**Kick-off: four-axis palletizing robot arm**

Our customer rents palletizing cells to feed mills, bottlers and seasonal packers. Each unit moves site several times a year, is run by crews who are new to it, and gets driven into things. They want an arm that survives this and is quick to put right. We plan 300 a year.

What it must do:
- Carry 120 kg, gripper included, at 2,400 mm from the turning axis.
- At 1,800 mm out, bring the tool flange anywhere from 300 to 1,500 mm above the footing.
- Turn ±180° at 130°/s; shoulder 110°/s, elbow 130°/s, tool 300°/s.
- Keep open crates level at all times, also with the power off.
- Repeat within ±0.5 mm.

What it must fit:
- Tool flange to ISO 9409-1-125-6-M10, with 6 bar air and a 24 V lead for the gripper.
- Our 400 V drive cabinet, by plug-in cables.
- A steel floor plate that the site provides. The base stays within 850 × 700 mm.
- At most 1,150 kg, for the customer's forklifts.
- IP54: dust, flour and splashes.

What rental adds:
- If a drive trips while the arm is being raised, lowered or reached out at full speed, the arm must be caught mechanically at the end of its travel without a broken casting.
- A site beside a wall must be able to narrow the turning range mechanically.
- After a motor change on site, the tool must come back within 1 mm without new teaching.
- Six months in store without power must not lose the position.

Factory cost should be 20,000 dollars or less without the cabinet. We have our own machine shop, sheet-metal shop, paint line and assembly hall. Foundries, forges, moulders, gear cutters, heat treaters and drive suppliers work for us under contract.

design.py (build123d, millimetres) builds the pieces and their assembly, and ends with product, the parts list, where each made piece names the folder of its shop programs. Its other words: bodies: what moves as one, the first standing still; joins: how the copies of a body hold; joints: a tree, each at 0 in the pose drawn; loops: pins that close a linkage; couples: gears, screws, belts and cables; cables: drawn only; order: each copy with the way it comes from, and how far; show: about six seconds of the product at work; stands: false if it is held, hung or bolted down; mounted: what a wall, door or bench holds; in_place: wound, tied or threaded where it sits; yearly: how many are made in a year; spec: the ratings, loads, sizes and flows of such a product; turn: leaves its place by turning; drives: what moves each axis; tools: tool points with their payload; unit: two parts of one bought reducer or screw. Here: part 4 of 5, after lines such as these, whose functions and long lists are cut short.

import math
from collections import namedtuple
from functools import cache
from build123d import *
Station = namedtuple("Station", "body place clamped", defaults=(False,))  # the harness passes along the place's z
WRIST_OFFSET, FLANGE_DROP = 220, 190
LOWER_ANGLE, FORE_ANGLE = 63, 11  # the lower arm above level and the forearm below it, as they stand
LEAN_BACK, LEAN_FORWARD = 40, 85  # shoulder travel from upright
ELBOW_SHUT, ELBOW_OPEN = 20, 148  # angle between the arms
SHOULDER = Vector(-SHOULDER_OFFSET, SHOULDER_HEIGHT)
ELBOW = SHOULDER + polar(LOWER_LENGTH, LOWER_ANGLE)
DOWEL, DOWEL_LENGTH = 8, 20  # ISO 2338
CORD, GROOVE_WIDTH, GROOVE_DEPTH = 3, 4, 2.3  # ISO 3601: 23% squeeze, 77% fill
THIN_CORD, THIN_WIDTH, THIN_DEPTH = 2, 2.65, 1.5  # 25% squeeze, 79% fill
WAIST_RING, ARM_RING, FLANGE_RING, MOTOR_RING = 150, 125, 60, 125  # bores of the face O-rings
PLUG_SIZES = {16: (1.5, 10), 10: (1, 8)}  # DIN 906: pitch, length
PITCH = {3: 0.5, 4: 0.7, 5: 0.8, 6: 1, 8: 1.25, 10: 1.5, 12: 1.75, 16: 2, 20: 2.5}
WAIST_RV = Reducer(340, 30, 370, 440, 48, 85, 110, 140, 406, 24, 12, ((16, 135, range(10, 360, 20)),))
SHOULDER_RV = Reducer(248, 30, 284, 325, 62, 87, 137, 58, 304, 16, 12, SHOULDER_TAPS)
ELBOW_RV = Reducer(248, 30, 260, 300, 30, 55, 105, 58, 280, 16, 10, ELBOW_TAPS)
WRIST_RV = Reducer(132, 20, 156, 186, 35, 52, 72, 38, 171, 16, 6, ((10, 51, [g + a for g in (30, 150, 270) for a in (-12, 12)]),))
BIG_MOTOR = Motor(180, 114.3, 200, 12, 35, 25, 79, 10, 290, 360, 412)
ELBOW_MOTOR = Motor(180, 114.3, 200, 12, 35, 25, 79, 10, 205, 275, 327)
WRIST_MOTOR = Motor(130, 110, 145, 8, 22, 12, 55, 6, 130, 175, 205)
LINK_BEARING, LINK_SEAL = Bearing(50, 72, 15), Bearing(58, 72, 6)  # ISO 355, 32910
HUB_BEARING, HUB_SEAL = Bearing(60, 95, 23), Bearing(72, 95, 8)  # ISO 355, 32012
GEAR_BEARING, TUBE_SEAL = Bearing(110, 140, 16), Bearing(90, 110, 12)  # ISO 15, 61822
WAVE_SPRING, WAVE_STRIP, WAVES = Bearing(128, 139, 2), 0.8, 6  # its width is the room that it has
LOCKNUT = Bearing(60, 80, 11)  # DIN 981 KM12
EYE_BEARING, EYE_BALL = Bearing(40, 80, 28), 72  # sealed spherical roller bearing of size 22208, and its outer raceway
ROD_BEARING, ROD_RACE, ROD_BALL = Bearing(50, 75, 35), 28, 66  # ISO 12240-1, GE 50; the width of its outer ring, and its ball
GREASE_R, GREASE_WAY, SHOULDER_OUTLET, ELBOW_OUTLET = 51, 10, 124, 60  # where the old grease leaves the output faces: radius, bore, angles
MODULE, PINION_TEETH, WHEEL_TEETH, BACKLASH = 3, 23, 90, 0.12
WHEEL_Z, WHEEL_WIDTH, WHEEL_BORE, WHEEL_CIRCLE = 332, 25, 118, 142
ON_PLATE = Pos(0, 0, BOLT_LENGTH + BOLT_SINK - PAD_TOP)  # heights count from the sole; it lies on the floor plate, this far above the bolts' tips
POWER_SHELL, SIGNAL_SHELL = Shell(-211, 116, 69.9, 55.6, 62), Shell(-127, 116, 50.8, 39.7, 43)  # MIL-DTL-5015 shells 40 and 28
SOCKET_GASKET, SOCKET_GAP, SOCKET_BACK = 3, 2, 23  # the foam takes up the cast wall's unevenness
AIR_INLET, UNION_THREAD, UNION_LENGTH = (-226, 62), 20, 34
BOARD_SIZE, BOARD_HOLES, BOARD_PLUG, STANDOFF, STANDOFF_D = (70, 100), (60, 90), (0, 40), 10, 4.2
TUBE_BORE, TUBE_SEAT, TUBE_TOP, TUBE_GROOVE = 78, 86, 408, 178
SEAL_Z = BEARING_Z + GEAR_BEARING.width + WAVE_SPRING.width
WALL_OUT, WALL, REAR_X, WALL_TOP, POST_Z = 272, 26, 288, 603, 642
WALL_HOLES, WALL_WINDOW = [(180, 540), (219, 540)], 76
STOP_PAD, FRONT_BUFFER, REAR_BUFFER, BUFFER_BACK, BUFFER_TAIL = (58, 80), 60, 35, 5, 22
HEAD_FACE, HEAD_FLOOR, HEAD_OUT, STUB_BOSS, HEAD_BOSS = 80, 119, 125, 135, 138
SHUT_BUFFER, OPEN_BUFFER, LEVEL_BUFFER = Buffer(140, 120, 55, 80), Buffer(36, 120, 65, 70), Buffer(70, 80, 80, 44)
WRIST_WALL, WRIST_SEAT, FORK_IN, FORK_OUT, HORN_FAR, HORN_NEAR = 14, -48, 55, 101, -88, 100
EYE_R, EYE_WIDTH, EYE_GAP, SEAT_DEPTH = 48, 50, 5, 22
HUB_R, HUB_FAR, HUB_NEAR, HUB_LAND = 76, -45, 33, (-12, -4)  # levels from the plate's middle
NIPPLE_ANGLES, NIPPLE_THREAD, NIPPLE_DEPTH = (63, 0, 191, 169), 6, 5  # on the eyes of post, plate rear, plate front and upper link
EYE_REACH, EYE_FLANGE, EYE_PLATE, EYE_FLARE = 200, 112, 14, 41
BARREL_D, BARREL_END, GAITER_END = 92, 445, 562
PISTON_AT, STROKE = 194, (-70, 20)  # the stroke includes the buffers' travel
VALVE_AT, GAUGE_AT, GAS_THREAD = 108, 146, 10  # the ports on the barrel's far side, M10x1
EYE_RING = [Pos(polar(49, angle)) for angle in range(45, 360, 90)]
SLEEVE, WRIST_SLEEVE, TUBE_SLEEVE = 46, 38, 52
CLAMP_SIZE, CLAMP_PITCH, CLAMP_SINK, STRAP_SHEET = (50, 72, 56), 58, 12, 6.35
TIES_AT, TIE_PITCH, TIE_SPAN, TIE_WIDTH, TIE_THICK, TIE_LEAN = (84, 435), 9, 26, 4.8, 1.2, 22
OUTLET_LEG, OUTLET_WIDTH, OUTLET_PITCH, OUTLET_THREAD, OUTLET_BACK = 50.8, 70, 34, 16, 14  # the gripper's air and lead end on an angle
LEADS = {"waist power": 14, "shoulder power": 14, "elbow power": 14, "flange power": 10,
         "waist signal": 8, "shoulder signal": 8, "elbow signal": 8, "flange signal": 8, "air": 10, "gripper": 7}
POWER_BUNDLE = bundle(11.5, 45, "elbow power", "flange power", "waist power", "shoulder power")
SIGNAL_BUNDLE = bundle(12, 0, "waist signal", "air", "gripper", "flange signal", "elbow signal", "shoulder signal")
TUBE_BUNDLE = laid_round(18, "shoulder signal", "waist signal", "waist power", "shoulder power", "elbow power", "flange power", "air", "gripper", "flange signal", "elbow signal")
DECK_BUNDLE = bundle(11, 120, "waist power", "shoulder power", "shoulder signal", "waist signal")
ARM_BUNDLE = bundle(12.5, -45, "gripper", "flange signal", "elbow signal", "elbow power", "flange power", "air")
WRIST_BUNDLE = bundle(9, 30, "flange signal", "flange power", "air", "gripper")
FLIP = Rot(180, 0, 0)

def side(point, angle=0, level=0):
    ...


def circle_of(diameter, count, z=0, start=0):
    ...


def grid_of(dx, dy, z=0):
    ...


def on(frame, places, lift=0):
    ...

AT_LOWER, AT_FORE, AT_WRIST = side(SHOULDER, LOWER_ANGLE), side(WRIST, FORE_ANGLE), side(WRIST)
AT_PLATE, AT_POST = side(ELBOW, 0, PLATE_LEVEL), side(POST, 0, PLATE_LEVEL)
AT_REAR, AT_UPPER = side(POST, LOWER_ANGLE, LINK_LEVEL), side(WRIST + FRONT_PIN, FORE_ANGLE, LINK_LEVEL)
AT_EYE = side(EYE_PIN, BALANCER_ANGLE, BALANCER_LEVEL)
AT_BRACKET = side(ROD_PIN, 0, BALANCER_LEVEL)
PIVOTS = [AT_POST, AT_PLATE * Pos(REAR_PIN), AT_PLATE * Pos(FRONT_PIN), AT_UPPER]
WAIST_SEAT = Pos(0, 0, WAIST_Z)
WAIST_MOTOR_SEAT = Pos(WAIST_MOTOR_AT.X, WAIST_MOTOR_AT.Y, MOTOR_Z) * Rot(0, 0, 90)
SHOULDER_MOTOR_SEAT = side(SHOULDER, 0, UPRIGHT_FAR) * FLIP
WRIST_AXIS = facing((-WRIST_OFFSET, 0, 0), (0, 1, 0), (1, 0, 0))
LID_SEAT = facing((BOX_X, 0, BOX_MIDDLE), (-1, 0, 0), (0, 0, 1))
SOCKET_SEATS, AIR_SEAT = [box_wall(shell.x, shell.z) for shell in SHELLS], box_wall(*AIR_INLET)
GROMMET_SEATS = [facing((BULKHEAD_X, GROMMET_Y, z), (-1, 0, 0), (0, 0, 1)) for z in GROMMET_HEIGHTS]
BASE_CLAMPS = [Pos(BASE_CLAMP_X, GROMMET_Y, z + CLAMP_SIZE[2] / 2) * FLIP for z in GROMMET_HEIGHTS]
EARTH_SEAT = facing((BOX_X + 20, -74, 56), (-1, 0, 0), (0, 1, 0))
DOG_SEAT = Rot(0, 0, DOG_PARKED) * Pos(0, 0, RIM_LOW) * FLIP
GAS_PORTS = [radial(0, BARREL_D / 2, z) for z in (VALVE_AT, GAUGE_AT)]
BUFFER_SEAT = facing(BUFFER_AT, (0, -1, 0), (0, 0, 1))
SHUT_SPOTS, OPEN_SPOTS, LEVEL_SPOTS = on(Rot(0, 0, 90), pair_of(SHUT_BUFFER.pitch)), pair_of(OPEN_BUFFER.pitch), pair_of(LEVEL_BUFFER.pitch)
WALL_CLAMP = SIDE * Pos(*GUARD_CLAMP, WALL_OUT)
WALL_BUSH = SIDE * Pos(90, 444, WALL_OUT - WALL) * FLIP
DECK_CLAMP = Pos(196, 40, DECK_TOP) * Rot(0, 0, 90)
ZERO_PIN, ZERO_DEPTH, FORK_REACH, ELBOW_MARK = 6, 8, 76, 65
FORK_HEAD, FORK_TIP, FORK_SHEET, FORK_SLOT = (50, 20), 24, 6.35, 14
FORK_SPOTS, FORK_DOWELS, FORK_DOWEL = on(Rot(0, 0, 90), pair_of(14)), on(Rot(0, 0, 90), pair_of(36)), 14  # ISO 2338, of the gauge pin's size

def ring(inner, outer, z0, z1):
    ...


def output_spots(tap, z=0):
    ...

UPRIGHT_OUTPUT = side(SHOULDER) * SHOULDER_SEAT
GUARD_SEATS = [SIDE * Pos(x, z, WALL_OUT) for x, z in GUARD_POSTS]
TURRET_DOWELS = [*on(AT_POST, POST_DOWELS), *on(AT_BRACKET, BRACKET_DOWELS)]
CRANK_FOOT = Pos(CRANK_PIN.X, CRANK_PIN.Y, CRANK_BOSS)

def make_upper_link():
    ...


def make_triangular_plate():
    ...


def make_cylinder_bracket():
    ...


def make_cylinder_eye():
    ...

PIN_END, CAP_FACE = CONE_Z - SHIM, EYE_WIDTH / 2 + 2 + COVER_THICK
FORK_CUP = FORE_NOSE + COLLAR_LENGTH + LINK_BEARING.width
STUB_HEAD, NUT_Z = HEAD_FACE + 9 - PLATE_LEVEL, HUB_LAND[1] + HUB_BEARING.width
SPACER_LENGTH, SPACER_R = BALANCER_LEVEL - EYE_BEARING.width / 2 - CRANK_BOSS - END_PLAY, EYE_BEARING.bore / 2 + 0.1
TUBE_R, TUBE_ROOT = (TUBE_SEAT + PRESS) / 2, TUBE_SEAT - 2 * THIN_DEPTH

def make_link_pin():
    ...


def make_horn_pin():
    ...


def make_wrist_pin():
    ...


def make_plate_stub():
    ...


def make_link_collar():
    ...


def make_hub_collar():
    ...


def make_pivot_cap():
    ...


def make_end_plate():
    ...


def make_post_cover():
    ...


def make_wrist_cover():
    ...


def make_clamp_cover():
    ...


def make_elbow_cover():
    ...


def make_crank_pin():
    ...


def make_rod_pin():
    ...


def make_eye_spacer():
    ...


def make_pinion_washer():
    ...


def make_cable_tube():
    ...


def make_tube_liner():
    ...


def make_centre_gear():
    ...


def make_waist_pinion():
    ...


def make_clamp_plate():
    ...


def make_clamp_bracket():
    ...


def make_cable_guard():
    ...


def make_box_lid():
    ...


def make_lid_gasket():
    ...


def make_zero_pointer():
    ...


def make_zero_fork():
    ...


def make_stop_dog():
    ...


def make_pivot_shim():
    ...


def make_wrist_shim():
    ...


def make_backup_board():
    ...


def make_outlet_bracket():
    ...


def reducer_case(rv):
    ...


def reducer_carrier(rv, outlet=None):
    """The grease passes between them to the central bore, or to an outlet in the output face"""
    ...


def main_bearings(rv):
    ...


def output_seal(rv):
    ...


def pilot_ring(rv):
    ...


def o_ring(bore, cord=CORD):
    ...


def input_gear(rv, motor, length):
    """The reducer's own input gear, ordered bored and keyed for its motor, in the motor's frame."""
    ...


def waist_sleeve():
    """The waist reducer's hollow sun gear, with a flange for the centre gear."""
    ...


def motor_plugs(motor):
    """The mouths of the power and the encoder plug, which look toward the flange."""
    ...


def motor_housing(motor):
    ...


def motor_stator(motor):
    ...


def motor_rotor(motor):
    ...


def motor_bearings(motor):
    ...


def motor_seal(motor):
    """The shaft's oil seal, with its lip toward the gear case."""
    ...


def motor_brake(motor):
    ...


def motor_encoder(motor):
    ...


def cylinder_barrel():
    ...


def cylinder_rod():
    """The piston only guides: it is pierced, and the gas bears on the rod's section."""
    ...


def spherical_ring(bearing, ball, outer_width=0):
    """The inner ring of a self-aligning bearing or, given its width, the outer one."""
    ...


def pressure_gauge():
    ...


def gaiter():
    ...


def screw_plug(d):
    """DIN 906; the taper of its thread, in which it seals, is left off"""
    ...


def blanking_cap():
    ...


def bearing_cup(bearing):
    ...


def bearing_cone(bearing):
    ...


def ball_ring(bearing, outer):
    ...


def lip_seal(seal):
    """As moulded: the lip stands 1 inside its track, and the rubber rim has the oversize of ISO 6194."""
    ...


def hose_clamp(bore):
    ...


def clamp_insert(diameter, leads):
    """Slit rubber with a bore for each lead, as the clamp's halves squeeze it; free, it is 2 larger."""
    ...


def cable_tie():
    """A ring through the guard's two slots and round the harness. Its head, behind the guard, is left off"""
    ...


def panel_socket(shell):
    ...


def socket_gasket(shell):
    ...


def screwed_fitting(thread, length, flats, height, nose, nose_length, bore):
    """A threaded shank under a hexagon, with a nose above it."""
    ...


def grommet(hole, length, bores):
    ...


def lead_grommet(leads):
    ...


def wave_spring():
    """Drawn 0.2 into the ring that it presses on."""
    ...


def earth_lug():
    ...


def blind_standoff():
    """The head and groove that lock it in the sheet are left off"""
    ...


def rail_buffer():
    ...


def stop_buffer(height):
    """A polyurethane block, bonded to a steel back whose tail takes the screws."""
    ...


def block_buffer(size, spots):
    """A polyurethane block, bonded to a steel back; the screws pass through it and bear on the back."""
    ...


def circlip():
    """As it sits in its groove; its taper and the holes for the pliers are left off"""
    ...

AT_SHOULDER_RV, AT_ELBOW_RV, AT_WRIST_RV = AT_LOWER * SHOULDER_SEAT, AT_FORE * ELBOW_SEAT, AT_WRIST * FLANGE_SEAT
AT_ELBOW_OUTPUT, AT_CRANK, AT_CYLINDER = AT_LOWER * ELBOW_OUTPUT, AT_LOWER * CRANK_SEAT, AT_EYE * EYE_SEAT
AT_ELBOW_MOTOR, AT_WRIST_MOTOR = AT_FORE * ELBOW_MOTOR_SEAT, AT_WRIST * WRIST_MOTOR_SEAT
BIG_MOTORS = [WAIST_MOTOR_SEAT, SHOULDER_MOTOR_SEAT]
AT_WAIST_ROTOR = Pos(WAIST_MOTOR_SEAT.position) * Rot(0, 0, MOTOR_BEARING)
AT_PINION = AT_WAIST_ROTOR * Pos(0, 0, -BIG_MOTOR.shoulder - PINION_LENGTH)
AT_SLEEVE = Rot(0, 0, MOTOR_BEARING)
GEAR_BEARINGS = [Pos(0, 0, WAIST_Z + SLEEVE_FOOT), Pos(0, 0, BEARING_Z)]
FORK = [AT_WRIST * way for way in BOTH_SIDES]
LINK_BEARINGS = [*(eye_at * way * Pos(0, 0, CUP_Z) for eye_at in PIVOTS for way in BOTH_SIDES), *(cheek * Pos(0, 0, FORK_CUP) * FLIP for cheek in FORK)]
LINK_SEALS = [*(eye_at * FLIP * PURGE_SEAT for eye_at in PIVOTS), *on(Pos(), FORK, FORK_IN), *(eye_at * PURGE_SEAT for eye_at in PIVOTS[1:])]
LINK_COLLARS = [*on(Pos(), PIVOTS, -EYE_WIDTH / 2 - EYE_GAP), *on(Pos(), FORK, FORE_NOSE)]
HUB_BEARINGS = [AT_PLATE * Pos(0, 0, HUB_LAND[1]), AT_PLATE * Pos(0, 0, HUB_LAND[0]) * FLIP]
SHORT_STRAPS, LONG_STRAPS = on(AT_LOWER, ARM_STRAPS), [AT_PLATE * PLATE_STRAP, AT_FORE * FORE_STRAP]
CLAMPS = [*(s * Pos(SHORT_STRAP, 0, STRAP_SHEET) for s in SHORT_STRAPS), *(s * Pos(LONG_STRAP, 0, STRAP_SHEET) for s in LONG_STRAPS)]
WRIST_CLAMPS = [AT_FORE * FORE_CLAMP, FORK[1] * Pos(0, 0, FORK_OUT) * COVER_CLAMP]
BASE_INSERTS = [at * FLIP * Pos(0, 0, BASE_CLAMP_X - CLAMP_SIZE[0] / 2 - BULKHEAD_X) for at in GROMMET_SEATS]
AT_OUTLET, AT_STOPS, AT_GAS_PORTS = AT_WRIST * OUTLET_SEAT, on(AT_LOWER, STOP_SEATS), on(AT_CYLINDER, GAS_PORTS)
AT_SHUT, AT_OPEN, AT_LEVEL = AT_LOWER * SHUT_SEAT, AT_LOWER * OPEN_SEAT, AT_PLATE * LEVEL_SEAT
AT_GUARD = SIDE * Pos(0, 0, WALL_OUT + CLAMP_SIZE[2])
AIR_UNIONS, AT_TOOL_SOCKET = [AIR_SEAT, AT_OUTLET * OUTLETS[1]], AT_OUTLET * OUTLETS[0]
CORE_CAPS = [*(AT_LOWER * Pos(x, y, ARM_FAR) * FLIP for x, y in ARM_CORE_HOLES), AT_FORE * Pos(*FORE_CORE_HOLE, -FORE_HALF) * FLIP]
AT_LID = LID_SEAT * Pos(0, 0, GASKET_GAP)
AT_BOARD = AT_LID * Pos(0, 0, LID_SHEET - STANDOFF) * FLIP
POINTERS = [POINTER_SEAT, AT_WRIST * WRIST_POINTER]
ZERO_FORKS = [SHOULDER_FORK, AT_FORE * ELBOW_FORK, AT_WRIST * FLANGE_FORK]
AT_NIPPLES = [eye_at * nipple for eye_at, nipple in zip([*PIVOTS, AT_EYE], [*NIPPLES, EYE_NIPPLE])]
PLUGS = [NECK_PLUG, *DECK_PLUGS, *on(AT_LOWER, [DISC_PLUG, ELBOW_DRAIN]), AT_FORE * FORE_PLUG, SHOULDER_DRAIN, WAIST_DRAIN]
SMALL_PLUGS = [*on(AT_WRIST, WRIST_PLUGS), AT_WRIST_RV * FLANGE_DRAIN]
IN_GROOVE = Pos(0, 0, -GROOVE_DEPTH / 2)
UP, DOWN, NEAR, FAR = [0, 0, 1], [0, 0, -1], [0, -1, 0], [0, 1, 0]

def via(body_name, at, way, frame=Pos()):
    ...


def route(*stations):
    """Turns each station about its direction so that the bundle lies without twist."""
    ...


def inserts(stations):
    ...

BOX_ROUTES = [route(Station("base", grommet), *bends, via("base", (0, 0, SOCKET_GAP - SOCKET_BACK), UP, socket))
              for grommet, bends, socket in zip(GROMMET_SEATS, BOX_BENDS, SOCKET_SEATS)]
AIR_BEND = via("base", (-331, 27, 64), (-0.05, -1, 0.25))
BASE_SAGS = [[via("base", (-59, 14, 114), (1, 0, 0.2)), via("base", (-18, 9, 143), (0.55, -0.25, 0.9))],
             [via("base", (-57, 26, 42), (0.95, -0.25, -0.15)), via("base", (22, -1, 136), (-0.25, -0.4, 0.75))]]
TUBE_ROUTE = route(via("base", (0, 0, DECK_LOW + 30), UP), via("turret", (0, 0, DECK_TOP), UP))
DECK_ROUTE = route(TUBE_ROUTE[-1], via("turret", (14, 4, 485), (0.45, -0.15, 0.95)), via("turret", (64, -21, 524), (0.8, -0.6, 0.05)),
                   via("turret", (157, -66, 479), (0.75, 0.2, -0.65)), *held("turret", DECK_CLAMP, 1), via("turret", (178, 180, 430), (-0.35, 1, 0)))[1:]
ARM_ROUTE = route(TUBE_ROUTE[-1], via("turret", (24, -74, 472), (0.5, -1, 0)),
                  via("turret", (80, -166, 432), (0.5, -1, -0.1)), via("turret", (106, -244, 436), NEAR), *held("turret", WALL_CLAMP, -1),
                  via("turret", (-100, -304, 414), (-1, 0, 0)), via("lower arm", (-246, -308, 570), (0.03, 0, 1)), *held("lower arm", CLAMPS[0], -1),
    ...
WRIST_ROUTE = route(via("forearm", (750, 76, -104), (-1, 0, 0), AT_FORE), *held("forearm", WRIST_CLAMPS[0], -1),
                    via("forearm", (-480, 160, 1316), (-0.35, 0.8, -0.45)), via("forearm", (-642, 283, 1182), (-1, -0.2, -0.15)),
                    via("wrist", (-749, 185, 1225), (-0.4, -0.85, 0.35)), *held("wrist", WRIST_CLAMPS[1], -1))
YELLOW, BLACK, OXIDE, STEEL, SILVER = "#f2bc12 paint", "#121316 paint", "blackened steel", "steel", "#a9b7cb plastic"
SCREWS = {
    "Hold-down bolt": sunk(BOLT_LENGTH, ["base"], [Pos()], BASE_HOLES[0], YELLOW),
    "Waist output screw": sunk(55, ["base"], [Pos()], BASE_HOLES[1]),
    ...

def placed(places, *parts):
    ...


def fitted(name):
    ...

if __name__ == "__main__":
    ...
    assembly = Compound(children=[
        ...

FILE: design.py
        AT_PLATE * make_triangular_plate(),  # Triangular plate-1
        AT_UPPER * make_upper_link(),  # Upper link-1
        *placed(PIVOTS[:3], make_link_pin()),  # Link pin
        AT_UPPER * make_horn_pin(),  # Horn pin-1
        AT_WRIST * make_wrist_pin(),  # Wrist pin-1
        AT_PLATE * make_plate_stub(),  # Plate stub-1
        *placed(LINK_COLLARS, make_link_collar()),  # Link collar
        side(ELBOW, 0, STUB_BOSS) * make_hub_collar(),  # Hub collar-1
        *placed(PIVOTS[1:], make_pivot_cap()),  # Pivot cap
        AT_POST * make_end_plate(),  # End plate-1
        AT_POST * Pos(0, 0, EYE_WIDTH / 2) * make_post_cover(),  # Post cover-1
        FORK[0] * Pos(0, 0, FORK_OUT) * make_wrist_cover(),  # Wrist cover-1
        FORK[1] * Pos(0, 0, FORK_OUT) * make_clamp_cover(),  # Clamp cover-1
        *placed(on(Pos(), FORK, FORK_CUP), make_wrist_shim()),  # Wrist shim
        *placed(on(Pos(), PIVOTS, PIN_END), make_pivot_shim()),  # Pivot shim
        AT_PLATE * Pos(0, 0, HUB_NEAR) * make_elbow_cover(),  # Elbow cover-1
        *placed(LINK_BEARINGS, bearing_cup(LINK_BEARING)),  # Link bearing cup
        *placed(LINK_BEARINGS, bearing_cone(LINK_BEARING)),  # Link bearing cone
        *placed(LINK_SEALS, lip_seal(LINK_SEAL)),  # Link seal
        *placed(HUB_BEARINGS, bearing_cup(HUB_BEARING)),  # Hub bearing cup
        *placed(HUB_BEARINGS, bearing_cone(HUB_BEARING)),  # Hub bearing cone
        AT_PLATE * Pos(0, 0, HUB_FAR) * lip_seal(HUB_SEAL),  # Hub seal-1
        AT_PLATE * Pos(0, 0, NUT_Z) * ring(LOCKNUT.bore, LOCKNUT.outer, 0, LOCKNUT.width),  # Locknut-1
        AT_BRACKET * make_cylinder_bracket(),  # Cylinder bracket-1
        AT_BRACKET * make_rod_pin(),  # Rod pin-1
        AT_EYE * make_cylinder_eye(),  # Cylinder eye-1
        AT_CRANK * make_crank_pin(),  # Crank pin-1
        AT_EYE * spherical_ring(EYE_BEARING, EYE_BALL, EYE_BEARING.width),  # Eye bearing outer-1
        AT_EYE * spherical_ring(EYE_BEARING, EYE_BALL),  # Eye bearing inner-1
        AT_EYE * Pos(0, 0, EYE_BEARING.width / 2) * circlip(),  # Eye circlip-1
        AT_LOWER * CRANK_FOOT * Pos(0, 0, SPACER_LENGTH) * make_eye_spacer(),  # Eye spacer-1
        AT_CYLINDER * cylinder_barrel(),  # Cylinder barrel-1
        AT_CYLINDER * cylinder_rod(),  # Cylinder rod-1
        AT_GAS_PORTS[0] * screwed_fitting(GAS_THREAD, PLUG_SIZES[GAS_THREAD][1], 17, 7, 16, 18, 0),  # Charging valve-1
        AT_GAS_PORTS[1] * pressure_gauge(),  # Pressure gauge-1
        AT_BRACKET * spherical_ring(ROD_BEARING, ROD_BALL, ROD_RACE),  # Rod bearing outer-1
        AT_BRACKET * spherical_ring(ROD_BEARING, ROD_BALL),  # Rod bearing inner-1
        AT_CYLINDER * gaiter(),  # Cylinder gaiter-1
        AT_CYLINDER * Pos(0, 0, BARREL_END - EYE_REACH) * ring(BARREL_D + 4, BARREL_D + 6, -16, -6),  # Gaiter clip-1
        Pos() * make_cable_tube(),  # Cable tube-1
        Pos() * make_tube_liner(),  # Tube liner-1
        Pos(0, 0, SEAL_Z + TUBE_SEAL.width) * FLIP * lip_seal(TUBE_SEAL),  # Tube seal-1
        AT_SLEEVE * Pos(0, 0, WHEEL_Z) * make_centre_gear(),  # Centre gear-1
        *placed(GEAR_BEARINGS, ball_ring(GEAR_BEARING, True)),  # Gear bearing outer
        *placed(GEAR_BEARINGS, ball_ring(GEAR_BEARING, False)),  # Gear bearing inner
        Pos(0, 0, SEAL_Z - WAVE_SPRING.width) * wave_spring(),  # Bearing spring-1
        AT_PINION * make_waist_pinion(),  # Waist pinion-1
        AT_PINION * FLIP * make_pinion_washer(),  # Pinion washer-1
        WAIST_SEAT * reducer_case(WAIST_RV),  # Waist reducer case-1
        WAIST_SEAT * reducer_carrier(WAIST_RV),  # Waist reducer carrier-1
        *placed([WAIST_SEAT], *main_bearings(WAIST_RV)),  # Waist reducer bearing
        WAIST_SEAT * output_seal(WAIST_RV),  # Waist reducer seal-1
        AT_SLEEVE * waist_sleeve(),  # Waist input gear-1
        WAIST_SEAT * pilot_ring(WAIST_RV),  # Waist O-ring-1
        AT_SHOULDER_RV * reducer_case(SHOULDER_RV),  # Shoulder reducer case-1
        UPRIGHT_OUTPUT * reducer_carrier(SHOULDER_RV, SHOULDER_OUTLET),  # Shoulder reducer carrier-1
        *placed([AT_SHOULDER_RV], *main_bearings(SHOULDER_RV)),  # Shoulder reducer bearing
        AT_SHOULDER_RV * output_seal(SHOULDER_RV),  # Shoulder reducer seal-1
        SHOULDER_MOTOR_SEAT * input_gear(SHOULDER_RV, BIG_MOTOR, 185),  # Shoulder input gear-1
        AT_SHOULDER_RV * pilot_ring(SHOULDER_RV),  # Shoulder O-ring-1
        AT_ELBOW_RV * reducer_case(ELBOW_RV),  # Elbow reducer case-1
        AT_ELBOW_OUTPUT * reducer_carrier(ELBOW_RV, -ELBOW_OUTLET),  # Elbow reducer carrier-1
        *placed([AT_ELBOW_RV], *main_bearings(ELBOW_RV)),  # Elbow reducer bearing
        AT_ELBOW_RV * output_seal(ELBOW_RV),  # Elbow reducer seal-1
        AT_ELBOW_MOTOR * input_gear(ELBOW_RV, ELBOW_MOTOR, 110),  # Elbow input gear-1
        AT_ELBOW_RV * pilot_ring(ELBOW_RV),  # Elbow O-ring-1
        AT_WRIST_RV * reducer_case(WRIST_RV),  # Wrist reducer case-1
        AT_WRIST_RV * reducer_carrier(WRIST_RV),  # Wrist reducer carrier-1
        *placed([AT_WRIST_RV], *main_bearings(WRIST_RV)),  # Wrist reducer bearing
        AT_WRIST_RV * output_seal(WRIST_RV),  # Wrist reducer seal-1
        AT_WRIST_MOTOR * input_gear(WRIST_RV, WRIST_MOTOR, 80),  # Wrist input gear-1
        AT_WRIST_RV * pilot_ring(WRIST_RV),  # Wrist O-ring-1
        *placed(BIG_MOTORS, motor_housing(BIG_MOTOR)),  # Main motor housing
        *placed(BIG_MOTORS, motor_stator(BIG_MOTOR)),  # Main motor stator
        *placed([AT_WAIST_ROTOR, SHOULDER_MOTOR_SEAT], motor_rotor(BIG_MOTOR)),  # Main motor rotor
        *placed(BIG_MOTORS, *motor_bearings(BIG_MOTOR)),  # Main motor bearing
        *placed(BIG_MOTORS, motor_seal(BIG_MOTOR)),  # Main motor seal
        *placed(BIG_MOTORS, motor_brake(BIG_MOTOR)),  # Main motor brake
        *placed(BIG_MOTORS, motor_encoder(BIG_MOTOR)),  # Main motor encoder
        AT_ELBOW_MOTOR * motor_housing(ELBOW_MOTOR),  # Elbow motor housing-1
        AT_ELBOW_MOTOR * motor_stator(ELBOW_MOTOR),  # Elbow motor stator-1
        AT_ELBOW_MOTOR * motor_rotor(ELBOW_MOTOR),  # Elbow motor rotor-1
        *placed([AT_ELBOW_MOTOR], *motor_bearings(ELBOW_MOTOR)),  # Elbow motor bearing
        AT_ELBOW_MOTOR * motor_seal(ELBOW_MOTOR),  # Elbow motor seal-1
        AT_ELBOW_MOTOR * motor_brake(ELBOW_MOTOR),  # Elbow motor brake-1
        AT_ELBOW_MOTOR * motor_encoder(ELBOW_MOTOR),  # Elbow motor encoder-1
        AT_WRIST_MOTOR * motor_housing(WRIST_MOTOR),  # Wrist motor housing-1
        AT_WRIST_MOTOR * motor_stator(WRIST_MOTOR),  # Wrist motor stator-1
        AT_WRIST_MOTOR * motor_rotor(WRIST_MOTOR),  # Wrist motor rotor-1
        *placed([AT_WRIST_MOTOR], *motor_bearings(WRIST_MOTOR)),  # Wrist motor bearing
        AT_WRIST_MOTOR * motor_seal(WRIST_MOTOR),  # Wrist motor seal-1
        AT_WRIST_MOTOR * motor_brake(WRIST_MOTOR),  # Wrist motor brake-1
        AT_WRIST_MOTOR * motor_encoder(WRIST_MOTOR),  # Wrist motor encoder-1
        AT_FORE * BUFFER_SEAT * rail_buffer(),  # Elbow buffer-1
        AT_STOPS[0] * stop_buffer(FRONT_BUFFER),  # Front buffer-1
        AT_STOPS[1] * stop_buffer(REAR_BUFFER),  # Rear buffer-1
        AT_SHUT * block_buffer(SHUT_BUFFER, SHUT_SPOTS),  # Closing buffer-1
        AT_OPEN * block_buffer(OPEN_BUFFER, OPEN_SPOTS),  # Opening buffer-1
        AT_LEVEL * block_buffer(LEVEL_BUFFER, LEVEL_SPOTS),  # Level buffer-1
        DOG_SEAT * make_stop_dog(),  # Stop dog-1
        *placed(on(Pos(), TURRET_DOWELS, -DOWEL_LENGTH / 2), ring(0, DOWEL, 0, DOWEL_LENGTH)),  # Dowel
        *placed(AT_NIPPLES, screwed_fitting(NIPPLE_THREAD, NIPPLE_DEPTH, 10, 3, 8, 2, 0)),  # Grease nipple
        *placed(CORE_CAPS, blanking_cap()),  # Core hole cap
        *placed(PLUGS, screw_plug(16)),  # Grease plug
        *placed(SMALL_PLUGS, screw_plug(10)),  # Wrist plug
        WAIST_SEAT * IN_GROOVE * o_ring(WAIST_RING),  # Base O-ring-1
        Pos(0, 0, TUBE_GROOVE + THIN_WIDTH / 2) * o_ring(TUBE_ROOT, THIN_CORD),  # Tube O-ring-1
        *placed([UPRIGHT_OUTPUT * IN_GROOVE, AT_ELBOW_OUTPUT * IN_GROOVE], o_ring(ARM_RING)),  # Output O-ring
        AT_WRIST_RV * IN_GROOVE * o_ring(FLANGE_RING),  # Flange O-ring-1
        *placed([at * IN_GROOVE for at in (*BIG_MOTORS, AT_ELBOW_MOTOR)], o_ring(MOTOR_RING)),  # Motor O-ring
        AT_WRIST_MOTOR * Pos(0, 0, -THIN_DEPTH / 2) * o_ring(WRIST_MOTOR.spigot, THIN_CORD),  # Wrist motor O-ring-1
        *placed(POINTERS, make_zero_pointer()),  # Zero pointer
        *placed(ZERO_FORKS, make_zero_fork()),  # Zero fork
        *placed([p for fork in ZERO_FORKS for p in on(fork, FORK_DOWELS, FORK_SHEET - FORK_DOWEL)], ring(0, ZERO_PIN, 0, FORK_DOWEL)),  # Fork dowel
        *placed(SHORT_STRAPS, make_clamp_plate()),  # Clamp plate
        *placed(LONG_STRAPS, make_clamp_bracket()),  # Clamp bracket
        *placed([*CLAMPS, WALL_CLAMP, DECK_CLAMP, *BASE_CLAMPS], hose_clamp(SLEEVE)),  # Harness clamp
        *placed(WRIST_CLAMPS, hose_clamp(WRIST_SLEEVE)),  # Forearm clamp
        *placed(inserts(ARM_ROUTE), clamp_insert(SLEEVE, ARM_BUNDLE)),  # Arm insert
        *placed(inserts(DECK_ROUTE), clamp_insert(SLEEVE, DECK_BUNDLE)),  # Deck insert
        BASE_INSERTS[0] * clamp_insert(SLEEVE, POWER_BUNDLE),  # Power insert-1
        BASE_INSERTS[1] * clamp_insert(SLEEVE, SIGNAL_BUNDLE),  # Signal insert-1
        *placed(inserts(WRIST_ROUTE), clamp_insert(WRIST_SLEEVE, WRIST_BUNDLE)),  # Forearm insert
        AT_GUARD * make_cable_guard(),  # Cable guard-1
        *placed([AT_GUARD * Pos(*TIES_AT) * Pos(way * TIE_PITCH / 2, 0) for way in (-1, 1)], cable_tie()),  # Cable tie
        *placed(GUARD_SEATS, ring(6.4, 12, 0, CLAMP_SIZE[2])),  # Guard spacer
        AT_OUTLET * make_outlet_bracket(),  # Outlet bracket-1
        *placed(AIR_UNIONS, screwed_fitting(UNION_THREAD, UNION_LENGTH, 24, 6, 18, 8, 8)),  # Air union
        AT_TOOL_SOCKET * screwed_fitting(OUTLET_THREAD, OUTLET_BACK, 19, 4, 12, 12, 0),  # Gripper socket-1

        SOCKET_SEATS[0] * Pos(0, 0, SOCKET_GAP) * panel_socket(POWER_SHELL),  # Power socket-1
        SOCKET_SEATS[1] * Pos(0, 0, SOCKET_GAP) * panel_socket(SIGNAL_SHELL),  # Signal socket-1
        SOCKET_SEATS[0] * socket_gasket(POWER_SHELL),  # Power gasket-1
        SOCKET_SEATS[1] * socket_gasket(SIGNAL_SHELL),  # Socket gasket-1
        GROMMET_SEATS[0] * lead_grommet(POWER_BUNDLE),  # Power grommet-1
        GROMMET_SEATS[1] * lead_grommet(SIGNAL_BUNDLE),  # Signal grommet-1
        WALL_BUSH * grommet(WALL_WINDOW, WALL, [ring(0, WALL_WINDOW - 5, -WALL, 3)]),  # Wall grommet-1
        EARTH_SEAT * earth_lug(),  # Earth lug-1
        EARTH_SEAT * ring(6.4, 11, 1, 1.7),  # Toothed washer-1
        LID_SEAT * make_lid_gasket(),  # Lid gasket-1
        AT_LID * make_box_lid(),  # Box lid-1
        *placed(on(AT_BOARD, grid_of(*BOARD_HOLES), -STANDOFF), blind_standoff()),  # Standoff
        AT_BOARD * make_backup_board(),  # Backup board-1
        *fitted("Hold-down bolt"),  # Hold-down bolt
        *fitted("Waist output screw"),  # Waist output screw
        *fitted("Waist case screw"),  # Waist case screw
        *fitted("Centre gear screw"),  # Centre gear screw
        *fitted("Pinion screw"),  # Pinion screw
        *fitted("Input gear screw"),  # Input gear screw
        *fitted("Main motor screw"),  # Main motor screw
        *fitted("Shoulder output screw"),  # Shoulder output screw
        *fitted("Shoulder inner screw"),  # Shoulder inner screw
        *fitted("Shoulder case screw"),  # Shoulder case screw
        *fitted("Elbow output screw"),  # Elbow output screw
        *fitted("Elbow inner screw"),  # Elbow inner screw
        *fitted("Elbow case screw"),  # Elbow case screw
        *fitted("Elbow motor screw"),  # Elbow motor screw
        *fitted("Wrist case screw"),  # Wrist case screw
        *fitted("Wrist motor screw"),  # Wrist motor screw
        *fitted("Flange screw"),  # Flange screw
        *fitted("Cap screw"),  # Cap screw
        *fitted("End plate screw"),  # End plate screw
        *fitted("Post cover screw"),  # Post cover screw
        *fitted("Wrist cover screw"),  # Wrist cover screw
        *fitted("Elbow cover screw"),  # Elbow cover screw
        *fitted("Post screw"),  # Post screw
        *fitted("Bracket screw"),  # Bracket screw
        *fitted("Rod pin screw"),  # Rod pin screw
        *fitted("Crank pin screw"),  # Crank pin screw
        *fitted("Eye screw"),  # Eye screw
        *fitted("Buffer screw"),  # Buffer screw
        *fitted("Strap screw"),  # Strap screw
        *fitted("Clamp screw"),  # Clamp screw
        *fitted("Forearm clamp screw"),  # Forearm clamp screw
        *fitted("Guard screw"),  # Guard screw
        *fitted("Deck clamp screw"),  # Deck clamp screw
        *fitted("Outlet screw"),  # Outlet screw
        *fitted("Pointer screw"),  # Pointer screw
        *fitted("Fork screw"),  # Fork screw
        *fitted("Base clamp screw"),  # Base clamp screw
        *fitted("Stop screw"),  # Stop screw
        *fitted("Block screw"),  # Block screw
        *fitted("Dog screw"),  # Dog screw
        *fitted("Socket screw"),  # Socket screw
        *fitted("Board screw"),  # Board screw
        *fitted("Lid screw"),  # Lid screw
        *fitted("Earth screw"),  # Earth screw
    ])
    assembly.move(ON_PLATE)


# ---- The product
def copies(name, first=1, last=None):
    return [f"{name}-{k}" for k in range(first, (last or first) + 1)]


def own_point(place):
    return [round(v, 3) for v in place.position]


def point(place):
    return own_point(ON_PLATE * place)


def heading(place, axis="z"):
    return [round(v, 6) for v in getattr(place, axis + "_axis").direction]


def hinge(name, on_body, moves, place, **more):
    return {"name": name, "type": "hinge", "on": on_body, "moves": moves, "at": point(place), "axis": heading(place), **more}


def female(places, d, depth, fine=0):
    return [{"male": False, "d": d, "pitch": fine or PITCH[d], "from": own_point(p), "to": own_point(p * Pos(0, 0, -depth))} for p in places]


def made(material, finish, *names):
    return {name: {"folder": name.lower().replace(" ", "_"), "material": material, "finish": finish} for name in names}


def bought(what, grams, finish=STEEL, material="steel", **more):
    return {"bought": what, "grams": round(grams, 1), "finish": finish, "material": material, **more}


def male(d, pitch, length):
    return [{"male": True, "d": d, "pitch": pitch, "from": [0, 0, 0], "to": [0, 0, -length]}]


def plug_piece(d, grams):
    return bought(f"taper screw plug DIN 906 M{d}x{PLUG_SIZES[d][0]}", grams, YELLOW, threads=male(d, *PLUG_SIZES[d]))


def reducer_pieces(name, rv, what, kg, finish=STEEL, **gear):
    threads = [t for tap in rv.taps for t in female(output_spots(tap), tap[0], rv.face - 4)]
    return {f"{name} reducer case": bought(what, 380 * kg, finish), f"{name} reducer carrier": bought(what, 510 * kg, threads=threads),
            f"{name} reducer bearing": bought(what, 40 * kg, "chrome"), f"{name} reducer seal": bought(what, 2 * kg, "black rubber", "rubber FKM"),
            f"{name} input gear": bought(what, 28 * kg, OXIDE, **gear), f"{name} O-ring": {"bought": f"ORING {rv.case - 5}x3"}}


def motor_pieces(name, motor, what, kg):
    return {f"{name} motor housing": bought(what, 200 * kg, BLACK, "aluminium"), f"{name} motor stator": bought(what, 420 * kg, "copper", "copper"),
            f"{name} motor rotor": bought(what, 240 * kg, threads=female([Pos(0, 0, -motor.reach) * FLIP], 8, 20)),
            f"{name} motor bearing": bought(what, 15 * kg, "chrome"), f"{name} motor brake": bought(what, 100 * kg, "zinc steel"),
            f"{name} motor encoder": bought(what, 9.5 * kg, "green plastic", "PBT-GF30"), f"{name} motor seal": bought(what, 0.5 * kg, "black rubber", "rubber FKM")}


def reducer_shell(name):
    return [f"{name} reducer case-1", *copies(f"{name} reducer bearing", 1, 2), f"{name} reducer seal-1"]


def motor_shell(name, k=1):
    return [*(f"{name} motor {part}-{k}" for part in ("housing", "stator", "brake", "encoder", "seal")), *copies(f"{name} motor bearing", 2 * k - 1, 2 * k)]


def cups(k):
    return copies("Link bearing cup", 2 * k - 1, 2 * k)


def cones(k):
    return copies("Link bearing cone", 2 * k - 1, 2 * k)


def put(names, way=None, travel=60):
    return {"put": [names] if isinstance(names, str) else names, **({"from": way, "travel": travel} if way else {})}


def screw_in(name, part=0, parts=1, travel=20):
    """Drives one of the equal patterns of a kind of screw."""
    count = len(SCREWS[name].places) // parts
    return put(copies(name, part * count + 1, (part + 1) * count), heading(SCREWS[name].places[part * count]), SCREWS[name].length + travel)


def aside(name, steps, way, travel):
    return [{"group": name, "steps": steps}, put("@" + name, way, travel)]


def reducer_steps(name, way):
    return [put([*reducer_shell(name), f"{name} reducer carrier-1"]), put(f"{name} O-ring-1", way)]


def motor_steps(name, k, gear, rank, way):
    return [put([*motor_shell(name, k), f"{name} motor rotor-{k}"]), put(f"{gear} input gear-1", way, 80), screw_in("Input gear screw", rank, 3)]


def fork_dowels(k):
    """The two dowels of zero fork k are pressed into their casting on the bench, before its reducer is in the anvil's way."""
    return put(copies("Fork dowel", 2 * k - 1, 2 * k), heading(ZERO_FORKS[k - 1]), 15)


def far_half(k):
    """On the bench, with the eye of link pivot k on an anvil: its outer cup, then its inner bearing, seal and collar."""
    return [put(cups(k)[0], NEAR), put([cups(k)[1], cones(k)[1]], FAR), put(f"Link seal-{k}", FAR), put(f"Link collar-{k}", FAR)]


def near_half(k):
    """Closes link pivot k once its pin is in; until then a sleeve through the outer cup backs the inner cone."""
    closing = [put(f"Link seal-{k + 5}", NEAR), put(f"Pivot cap-{k - 1}", NEAR), screw_in("Cap screw", k - 2, 3)] if k > 1 else [put("End plate-1", NEAR), screw_in("End plate screw")]
    return [put(cones(k)[0], NEAR), put(f"Pivot shim-{k}", NEAR), *closing]


def cable(d, finish, stations):
    return {"d": d, "finish": finish, "through": [[s.body, point(s.place), heading(s.place)] for s in stations]}


def sleeves(d, stations):
    """A length of fabric sleeve from each clamp to the next. It only folds; the leads in it set how tightly it may bend."""
    clamps = [k for k, station in enumerate(stations) if station.clamped]
    return [cable(d, SILVER, stations[a + 1:b + 1]) for a, b in zip(clamps, clamps[1:])]


def last_stretches():
    """From where each lead leaves its bundle to its plug."""
    ends = {"air": [Station("wrist", AIR_UNIONS[1] * Pos(0, 0, -UNION_LENGTH))], "gripper": [Station("wrist", AT_TOOL_SOCKET * Pos(0, 0, -OUTLET_BACK))]}
    for k, kind in enumerate(("power", "signal")):
        way = 1 - 2 * k
        plug = [at * motor_plugs(motor)[k] * FLIP for at, motor in zip((*BIG_MOTORS, AT_ELBOW_MOTOR, AT_WRIST_MOTOR), (BIG_MOTOR, BIG_MOTOR, ELBOW_MOTOR, WRIST_MOTOR))]
        ends[f"waist {kind}"] = [via("turret", (114 + 9 * way, 274 + 6 * way, 500), (-0.65, 0.25, 0.7)), Station("turret", plug[0])]
        ends[f"shoulder {kind}"] = [via("turret", (128, 266 + 9 * way, 422), (-0.8, 0.6, 0)), via("turret", (40, 284 + 9 * way, 422), (-1, 0, 0)),
                                    via("turret", (-100, 250, 476 - 10 * way), (-0.7, -0.4, 0.6)), via("turret", (-136, 215 - 10 * way, 565), UP), Station("turret", plug[1])]
        ends[f"elbow {kind}"] = [via("forearm", (896 + 10 * way, 84, -100), (0.45, -1, 0), AT_FORE), Station("forearm", plug[2])]
        ends[f"flange {kind}"] = [via("wrist", (-112, 12 - 7 * way, -104), (-0.6, -0.4, 1), AT_WRIST),
                                  via("wrist", (-131, -18 - 7 * way, -36 + 12 * way), UP, AT_WRIST), Station("wrist", plug[3])]
    return ends


def lead(name, last_stretch):
    """One cable or the hose, in one length from the base's box to its plug."""
    k = name in SIGNAL_BUNDLE
    first = (POWER_BUNDLE, SIGNAL_BUNDLE)[k]
    boxed = [Station("base", station.place * FLIP) for station in BOX_ROUTES[k][::-1]]
    boxed += route(*(Station("base", BASE_INSERTS[k] * Pos(0, 0, z)) for z in (0, CLAMP_SIZE[0])), *BASE_SAGS[k])
    bundles = ((first, boxed), (TUBE_BUNDLE, TUBE_ROUTE), (DECK_BUNDLE, DECK_ROUTE), (ARM_BUNDLE, ARM_ROUTE), (WRIST_BUNDLE, WRIST_ROUTE))
    stations = [Station(s.body, s.place * Pos(leads[name])) for leads, run in bundles if name in leads for s in run]
    if name == "air":
        stations[:3] = [via("base", (0, 0, -UNION_LENGTH), DOWN, AIR_SEAT), AIR_BEND]
    return cable(LEADS[name], "black plastic" if name == "air" else "black rubber", stations + last_stretch)


SERVO = "AC servo motor 400 V {}, 3500 rpm at most, with shaft oil seal, 24 V brake of {} N m, PTC thermistor and multi-turn absolute encoder"
CYLINDER = "nitrogen gas spring cylinder, bore 70, rod 45, stroke 90, 110 bar, 17.5 kN, 250 bar at most, with rod eye and two ports M10x1"
EYE_ROLLERS = "sealed spherical roller bearing BS2-2208-2RS with grease groove, 40x80x28, 98 kN"
ROD_JOINT = "sealed spherical plain bearing GE 50 UK-2RS, hard chrome on PTFE fabric, 50x75x35, 440 kN"
STOP_BUFFER = "polyurethane block buffer on a steel back, 58x80x{}, {} kJ at 160 kN"
BLOCK_BUFFER = "polyurethane block buffer on a steel back, {0.length}x{0.width}x{0.height}, {1} J at {2} kN"
CABLE_CLAMP = "split cable clamp {} with rubber insert"
BODIES = {
    "base": ["Base-1"],
    "turret": ["Turret-1", *reducer_shell("Waist"), "Waist O-ring-1", "Tube seal-1", "Gear bearing outer-2", *motor_shell("Main", 1), *motor_shell("Main", 2),
               "Shoulder reducer carrier-1", "Link post-1", *cups(1), "Link seal-1", "Post cover-1", "Cylinder bracket-1", "Rod pin-1",
               *copies("Grease plug", 2, 3), *copies("Motor O-ring", 1, 2), "Output O-ring-1", "Wall grommet-1",
               "Zero pointer-1", *copies("Harness clamp", 5, 6), "Arm insert-1", "Deck insert-1", "Cable guard-1", *copies("Guard spacer", 1, 2),
               "Zero fork-1", *copies("Cable tie", 1, 2), "Bearing spring-1", *copies("Dowel", 1, 4), "Grease nipple-1",
               *copies("Fork dowel", 1, 2), "Grease plug-7", "Rod bearing inner-1", "Stop dog-1"],
    "lower arm": ["Lower arm-1", *reducer_shell("Shoulder"), "Shoulder O-ring-1", "Elbow reducer carrier-1", "Plate stub-1", "Hub collar-1",
                  *copies("Hub bearing cone", 1, 2), "Locknut-1", "Crank pin-1", *copies("Grease plug", 4, 5), "Output O-ring-2", *copies("Core hole cap", 1, 2),
                  *copies("Clamp plate", 1, 2), *copies("Harness clamp", 1, 2), *copies("Arm insert", 2, 3), "Front buffer-1", "Rear buffer-1",
                  "Eye bearing inner-1", "Eye spacer-1", "Closing buffer-1", "Opening buffer-1"],
    "forearm": ["Forearm-1", *reducer_shell("Elbow"), "Elbow O-ring-1", *motor_shell("Elbow"), "Wrist pin-1", *copies("Link collar", 5, 6), *cones(5),
                "Elbow buffer-1", "Grease plug-6", "Motor O-ring-3", "Clamp bracket-2", "Harness clamp-4", "Forearm clamp-1",
                "Arm insert-5", "Forearm insert-1", "Core hole cap-3", "Zero fork-2", *copies("Fork dowel", 3, 4)],
    "wrist": ["Wrist housing-1", *reducer_shell("Wrist"), "Wrist O-ring-1", *motor_shell("Wrist"), *cups(5), *copies("Link seal", 5, 6),
              "Wrist cover-1", "Clamp cover-1", "Forearm clamp-2", *copies("Wrist shim", 1, 2), *copies("Wrist plug", 1, 2), "Wrist motor O-ring-1",
              "Pivot shim-4", "Horn pin-1", "Link collar-4", *cones(4), "Pivot cap-3", "Zero pointer-2", "Zero fork-3",
              "Forearm insert-2", "Outlet bracket-1", "Air union-2", "Gripper socket-1", *copies("Fork dowel", 5, 6)],
    "flange": ["Tool flange-1", "Wrist reducer carrier-1", "Flange O-ring-1", "Wrist plug-3"],
    "rear link": ["Rear link-1", *copies("Link pin", 1, 2), *copies("Link collar", 1, 2), *cones(1), *cones(2), "End plate-1", "Pivot cap-1",
                  *copies("Pivot shim", 1, 2)],
    "plate": ["Triangular plate-1", *copies("Hub bearing cup", 1, 2), "Hub seal-1", "Elbow cover-1", *cups(2), *cups(3), *copies("Link seal", 2, 3),
              *copies("Link seal", 7, 8), "Clamp bracket-1", "Harness clamp-3", "Arm insert-4", *copies("Grease nipple", 2, 3), "Level buffer-1"],
    "upper link": ["Upper link-1", "Link pin-3", "Link collar-3", *cones(3), "Pivot shim-3", "Pivot cap-2", *cups(4), "Link seal-4", "Link seal-9", "Grease nipple-4"],
    "cylinder": ["Cylinder eye-1", "Eye bearing outer-1", "Eye circlip-1", "Grease nipple-5", "Cylinder barrel-1", "Cylinder gaiter-1", "Gaiter clip-1",
                 "Charging valve-1", "Pressure gauge-1"],
    "rod": ["Cylinder rod-1", "Rod bearing outer-1"],
    "centre gear": ["Waist input gear-1", "Centre gear-1", *copies("Gear bearing inner", 1, 2)],
    "waist rotor": ["Main motor rotor-1", "Waist pinion-1", "Pinion washer-1"],
    "shoulder rotor": ["Main motor rotor-2", "Shoulder input gear-1"],
    "elbow rotor": ["Elbow motor rotor-1", "Elbow input gear-1"],
    "flange rotor": ["Wrist motor rotor-1", "Wrist input gear-1"],
}
for kind, pattern in SCREWS.items():
    for number, owner in enumerate(pattern.body, 1):
        BODIES[owner].append(f"{kind}-{number}")

PRESSED = {
    "Base-1": ["Cable tube-1", "Power grommet-1", "Signal grommet-1"],
    "Cable tube-1": ["Tube liner-1"],
    "Turret-1": ["Wall grommet-1", "Tube seal-1", *copies("Dowel", 1, 4), *copies("Fork dowel", 1, 2)],
    "Waist input gear-1": copies("Gear bearing inner", 1, 2),
    "Lower arm-1": ["Plate stub-1", *copies("Core hole cap", 1, 2)],
    "Forearm-1": ["Wrist pin-1", "Core hole cap-3", *copies("Fork dowel", 3, 4)],
    "Wrist housing-1": ["Horn pin-1", *copies("Link seal", 5, 6), *copies("Fork dowel", 5, 6)],
    "Link post-1": [*cups(1), "Link seal-1"],
    "Rear link-1": copies("Link pin", 1, 2),
    "Triangular plate-1": [*copies("Hub bearing cup", 1, 2), "Hub seal-1", *cups(2), *cups(3), *copies("Link seal", 2, 3), *copies("Link seal", 7, 8)],
    "Upper link-1": ["Link pin-3", *cups(4), "Link seal-4", "Link seal-9"],
    "Cylinder eye-1": ["Eye bearing outer-1"],
    "Cylinder rod-1": ["Rod bearing outer-1"],
    "Cylinder gaiter-1": ["Cylinder barrel-1"],
    "Box lid-1": copies("Standoff", 1, 4),
}
LEAN, OPENING = 90 - LOWER_ANGLE, LOWER_ANGLE - FORE_ANGLE
WRIST_MOTOR_PATH = [[0, 0, 85], [14, 0, 0], [0, 0, 340]]
ALONG_CYLINDER, TOWARD_EYE, OUT_OF_BOX, INTO_BOX = heading(AT_CYLINDER), heading(AT_CYLINDER * FLIP), heading(LID_SEAT), heading(AT_BOARD)

product = {
    "name": "Four-axis palletizing robot, 120 kg, 2400 mm",
    "yearly": 300,
    "pieces": {
        **made("cast iron", YELLOW, "Base"),
        **made("ductile iron", YELLOW, "Turret", "Lower arm", "Link post", "Cylinder bracket", "Cylinder eye"),
        # These go out to a heat treater for T6 before they are machined; their press fits and threads are sized to hold even as cast.
        **made("aluminium A356", YELLOW, "Forearm", "Wrist housing", "Rear link", "Triangular plate", "Upper link"),
        **made("alloy steel 42CrMo4", OXIDE, "Link pin", "Horn pin", "Wrist pin", "Plate stub", "Rod pin", "Eye spacer"),
        **made("alloy steel 42CrMo4", BLACK, "Crank pin", "Tool flange"),
        **made("steel C45", OXIDE, "Link collar", "Hub collar", "End plate", "Cable tube", "Pinion washer"),
        **made("steel C45", YELLOW, "Pivot cap", "Post cover", "Wrist cover", "Clamp cover", "Elbow cover"),
        **made("steel DC01", OXIDE, "Pivot shim", "Wrist shim"),
        # Their teeth are cut in the tempered steel and then nitrided, with no quench to bend them. The flanks bear 400 MPa at rated torque and 640 at the peak;
        # even without the nitrided skin the steel bears 750 for good.
        **made("alloy steel 42CrMo4", STEEL, "Centre gear", "Waist pinion"),
        **made("mild steel S235", BLACK, "Clamp plate", "Clamp bracket", "Cable guard", "Zero pointer", "Outlet bracket"),
        **made("mild steel S235", OXIDE, "Zero fork"),
        **made("mild steel S235", YELLOW, "Box lid"),
        **made("rubber NBR", "black rubber", "Lid gasket"),
        **made("FR4", "green plastic", "Backup board"),
        **made("acetal (POM)", "white plastic", "Tube liner"),
        **made("structural steel S355", YELLOW, "Stop dog"),
        **reducer_pieces("Waist", WAIST_RV, "hollow cycloidal reducer, RV-320C class, ratio 35.61, 3136 N m", 80,
                         threads=female(circle_of(WHEEL_CIRCLE, 6, WHEEL_Z), 8, 13)),
        **reducer_pieces("Shoulder", SHOULDER_RV, "cycloidal reducer, RV-500N class, ratio 159, 4900 N m, tilting moment 11000 N m", 57),
        **reducer_pieces("Elbow", ELBOW_RV, "cycloidal reducer, RV-380N class, ratio 139, 3724 N m", 44, YELLOW),
        **reducer_pieces("Wrist", WRIST_RV, "cycloidal reducer, RV-40E class, ratio 57, 412 N m", 9.5, YELLOW),
        **motor_pieces("Main", BIG_MOTOR, SERVO.format("5.5 kW, 35 N m", 72), 32),
        **motor_pieces("Elbow", ELBOW_MOTOR, SERVO.format("4.4 kW, 28 N m", 43), 24),
        **motor_pieces("Wrist", WRIST_MOTOR, SERVO.format("1.3 kW, 8.3 N m", 20), 9),
        "Link bearing cup": bought("tapered roller bearing 32910, 50x72x15", 60),
        "Link bearing cone": bought("tapered roller bearing 32910, 50x72x15", 130, "chrome"),
        "Hub bearing cup": bought("tapered roller bearing 32012, 60x95x23", 190),
        "Hub bearing cone": bought("tapered roller bearing 32012, 60x95x23", 400, "chrome"),
        "Gear bearing outer": bought("deep-groove ball bearing 61822, 110x140x16", 250),
        "Gear bearing inner": bought("deep-groove ball bearing 61822, 110x140x16", 250, "chrome"),
        "Bearing spring": bought("bearing preload wave washer 128x139x0.8, free height 5, 400 N at 2", 15, OXIDE, "spring steel", flexible=True),
        "Link seal": bought("rotary lip seal 58x72x6", 12, "black rubber", "rubber NBR"),
        "Hub seal": bought("rotary lip seal 72x95x8", 30, "black rubber", "rubber NBR"),
        "Tube seal": bought("rotary lip seal 90x110x12", 50, "black rubber", "rubber FKM"),
        "Locknut": bought("shaft nut KMK 12 with locking insert, M60x2", 170, threads=[{"male": False, "d": 60, "pitch": 2, "from": [0, 0, 0], "to": [0, 0, LOCKNUT.width]}]),
        "Eye bearing outer": bought(EYE_ROLLERS, 220),
        "Eye bearing inner": bought(EYE_ROLLERS, 350, "chrome"),
        "Eye circlip": bought("circlip for bores DIN 472 80x2.5", 20, OXIDE, "spring steel", flexible=True),
        "Rod bearing outer": bought(ROD_JOINT, 270),
        "Rod bearing inner": bought(ROD_JOINT, 290, "chrome"),
        "Charging valve": bought("nitrogen charging and bleed valve M10x1, 400 bar, with sealing ring and cap", 45, "zinc steel", threads=male(GAS_THREAD, *PLUG_SIZES[GAS_THREAD])),
        "Pressure gauge": bought("pressure gauge 25, 250 bar, M10x1, with sealing ring", 30, "zinc steel", threads=male(GAS_THREAD, *PLUG_SIZES[GAS_THREAD])),
        "Cylinder barrel": bought(CYLINDER, 7200, BLACK, threads=female([p * FLIP for p in EYE_RING], 8, 16) + female(GAS_PORTS, GAS_THREAD, 11, PLUG_SIZES[GAS_THREAD][0])),
        "Cylinder rod": bought(CYLINDER, 4500, "chrome"),
        "Cylinder gaiter": bought("rod gaiter 92 to 45", 90, "black rubber", "rubber NBR"),
        "Gaiter clip": bought("hose clip 90 to 100", 25, "zinc steel"),
        "Elbow buffer": bought("rubber rail buffer on a steel back, 76x18x11", 45, "black rubber"),
        "Front buffer": bought(STOP_BUFFER.format(FRONT_BUFFER, 2), 550, "black rubber"),
        "Rear buffer": bought(STOP_BUFFER.format(REAR_BUFFER, 0.95), 410, "black rubber"),
        "Closing buffer": bought("cellular " + BLOCK_BUFFER.format(SHUT_BUFFER, 1200, 90), 1500, "black rubber"),
        "Opening buffer": bought(BLOCK_BUFFER.format(OPEN_BUFFER, 900, 80), 530, "black rubber"),
        "Level buffer": bought("cellular " + BLOCK_BUFFER.format(LEVEL_BUFFER, 800, 36), 570, "black rubber"),
        "Dowel": {"bought": f"ISO2338 {DOWEL}x{DOWEL_LENGTH}"},
        "Fork dowel": {"bought": f"ISO2338 {ZERO_PIN}x{FORK_DOWEL}"},
        "Grease nipple": bought("funnel grease nipple M6", 3, YELLOW, threads=male(NIPPLE_THREAD, PITCH[NIPPLE_THREAD], NIPPLE_DEPTH)),
        "Grease plug": plug_piece(16, 12),
        "Wrist plug": plug_piece(10, 4),
        **{f"{name} O-ring": {"bought": f"ORING {bore:g}x{cord}"} for name, bore, cord in (
            ("Base", WAIST_RING, CORD), ("Output", ARM_RING, CORD), ("Flange", FLANGE_RING, CORD), ("Motor", MOTOR_RING, CORD),
            ("Tube", TUBE_ROOT, THIN_CORD), ("Wrist motor", WRIST_MOTOR.spigot, THIN_CORD))},
        "Core hole cap": bought("rubber blanking cap 70", 25, YELLOW, "rubber NBR"),
        "Harness clamp": bought(CABLE_CLAMP.format(SLEEVE), 100, "black plastic", "PA6"),
        "Arm insert": bought(CABLE_CLAMP.format(SLEEVE), 75, "black rubber", "rubber NBR"),
        "Deck insert": bought(CABLE_CLAMP.format(SLEEVE), 75, "black rubber", "rubber NBR"),
        "Power insert": bought(CABLE_CLAMP.format(SLEEVE), 70, "black rubber", "rubber NBR"),
        "Signal insert": bought(CABLE_CLAMP.format(SLEEVE), 80, "black rubber", "rubber NBR"),
        "Forearm clamp": bought(CABLE_CLAMP.format(WRIST_SLEEVE), 120, "black plastic", "PA6"),
        "Forearm insert": bought(CABLE_CLAMP.format(WRIST_SLEEVE), 55, "black rubber", "rubber NBR"),
        "Guard spacer": bought("spacer sleeve 6.4x12x56", 35, OXIDE),
        "Cable tie": bought("cable tie 200 x 4.8", 1.2, "white plastic", "PA6", flexible=True),
        "Air union": bought("bulkhead push-in union for 10 mm hose, M20x1.5, with sealing ring", 60, "zinc steel", "brass", threads=male(UNION_THREAD, 1.5, UNION_LENGTH)),
        "Gripper socket": bought("keyed panel socket M12, 8 poles, 30 V 2 A, IP67", 25, "zinc steel", "brass", threads=male(OUTLET_THREAD, 1.5, OUTLET_BACK)),
        "Power socket": bought("keyed circular connector MS3102 40-68, 21 poles of size 8, 500 V 46 A", 330, "zinc steel", "aluminium"),
        "Signal socket": bought("keyed circular connector MS3102 28-21, 37 poles, 13 A", 120, "zinc steel", "aluminium"),
        "Power gasket": bought("closed-cell foam flange gasket for shell 40", 2, "black rubber", "foam"),
        "Socket gasket": bought("closed-cell foam flange gasket for shell 28", 1, "black rubber", "foam"),
        "Power grommet": bought("split cable grommet 46 for four cables", 20, "black rubber", "rubber NBR"),
        "Signal grommet": bought("split cable grommet 46 for six cables", 25, "black rubber", "rubber NBR"),
        "Wall grommet": bought("split open grommet 76", 25, "black rubber", "rubber NBR"),
        "Earth lug": bought("earth ring terminal DIN 46234 6-6", 2, "zinc steel", "copper"),
        "Toothed washer": bought("toothed lock washer DIN 6798 A 6.4", 0.3, "zinc steel"),  # drawn pressed flat
        "Standoff": bought("blind self-clinching standoff M3, 10 long", 1, "zinc steel", threads=female([Pos(0, 0, STANDOFF)], 3, 6)),
        **{kind: {"bought": f"ISO4762 M{s.d}x{s.length}", "finish": s.finish} for kind, s in SCREWS.items()},
    },
    "bodies": BODIES,
    "joins": [[inner, outer, "press"] for outer, inners in PRESSED.items() for inner in inners]
    + [["Cylinder gaiter-1", "Gaiter clip-1", "clamp"], *([tie, "Cable guard-1", "linked"] for tie in copies("Cable tie", 1, 2))],
    "joints": [
        hinge("waist", "base", "turret", WAIST_SEAT, range=[-180, 180]),
        # The two ranges are coupled: the controller also keeps the forearm between 21 above level and 110 below, since the upper
        # parallelogram would fold at 37 above; past that limit the level buffer stops the forearm, whichever joint raises it.
        hinge("shoulder", "turret", "lower arm", side(SHOULDER), range=[LEAN - LEAN_BACK, LEAN + LEAN_FORWARD], after={"elbow": -19}),
        hinge("elbow", "lower arm", "forearm", side(ELBOW), range=[OPENING - ELBOW_OPEN, OPENING - ELBOW_SHUT], after={"shoulder": 64}),
        hinge("wrist level", "forearm", "wrist", AT_WRIST),
        hinge("flange", "wrist", "flange", AT_WRIST_RV, range=[-360, 360]),
        hinge("rear link", "turret", "rear link", AT_POST),
        hinge("plate", "lower arm", "plate", AT_PLATE),
        hinge("upper link", "plate", "upper link", PIVOTS[2]),
        hinge("cylinder eye", "lower arm", "cylinder", AT_EYE),
        {"name": "cylinder stroke", "type": "slide", "on": "cylinder", "moves": "rod", "at": point(AT_CYLINDER * Pos(0, 0, PISTON_AT)), "axis": ALONG_CYLINDER},
        hinge("centre gear", "turret", "centre gear", GEAR_BEARINGS[1]),
        hinge("waist rotor", "turret", "waist rotor", WAIST_MOTOR_SEAT),
        # This rotor really turns in its motor on the turret, 158 times the arm's angle; it is counted from the reducer's turning case
        hinge("shoulder rotor", "lower arm", "shoulder rotor", SHOULDER_MOTOR_SEAT),
        hinge("elbow rotor", "forearm", "elbow rotor", AT_ELBOW_MOTOR),
        hinge("flange rotor", "wrist", "flange rotor", AT_WRIST_MOTOR),
    ],
    "loops": [{"between": pair, "at": point(at), "axis": heading(at)}
              for pair, at in ((["rear link", "plate"], PIVOTS[1]), (["upper link", "wrist"], AT_UPPER), (["rod", "turret"], AT_BRACKET))],
    "couples": [
        {"follows": "centre gear", "drive": "waist", "ratio": -35.61, "between": ["Waist input gear-1", "Waist reducer carrier-1"], "unit": True},
        {"follows": "waist rotor", "drive": "centre gear", "ratio": -WHEEL_TEETH / PINION_TEETH, "between": ["Waist pinion-1", "Centre gear-1"]},
        {"follows": "shoulder rotor", "drive": "shoulder", "ratio": 159, "between": ["Shoulder input gear-1", "Shoulder reducer carrier-1"], "unit": True},
        {"follows": "elbow rotor", "drive": "elbow", "ratio": 139, "between": ["Elbow input gear-1", "Elbow reducer carrier-1"], "unit": True},
        {"follows": "flange rotor", "drive": "flange", "ratio": 57, "between": ["Wrist input gear-1", "Wrist reducer carrier-1"], "unit": True},
    ],
    # Ratings are the lesser of the reducer's and of motor torque x ratio x 0.8. The motors give them without pause up to 1,500 rpm, which is
    # half the top speed and about a cycle's mean; a stroke passes through top speed on their short-time rating.
    # The gas pushes 17.5 kN with the arm upright and 21 with it fully forward; in a quick stroke at 60 C, 26. The shoulder's bearings are
    # tilted by that (26 kN x 154 mm = 4,000 N m) and by the waist's peak torque (6,700): 10,700 of the 11,000 allowed.
    "drives": [
        {"joint": "waist", "by": ["Main motor stator-1", "Main motor rotor-1"], "rated": 3136, "peak": 7840, "speed": 130, "brake": True},
        {"joint": "shoulder", "by": ["Main motor stator-2", "Main motor rotor-2"], "rated": 4450, "peak": 11100, "speed": 110, "brake": True},
        {"joint": "elbow", "by": ["Elbow motor stator-1", "Elbow motor rotor-1"], "rated": 3110, "peak": 7800, "speed": 130, "brake": True},
        {"joint": "flange", "by": ["Wrist motor stator-1", "Wrist motor rotor-1"], "rated": 378, "peak": 1029, "speed": 300, "brake": True},
    ],
    "tools": [{"on": "Tool flange-1", "at": point(AT_WRIST * WRIST_AXIS * Pos(0, 0, -FLANGE_DROP)), "payload_kg": 120}],
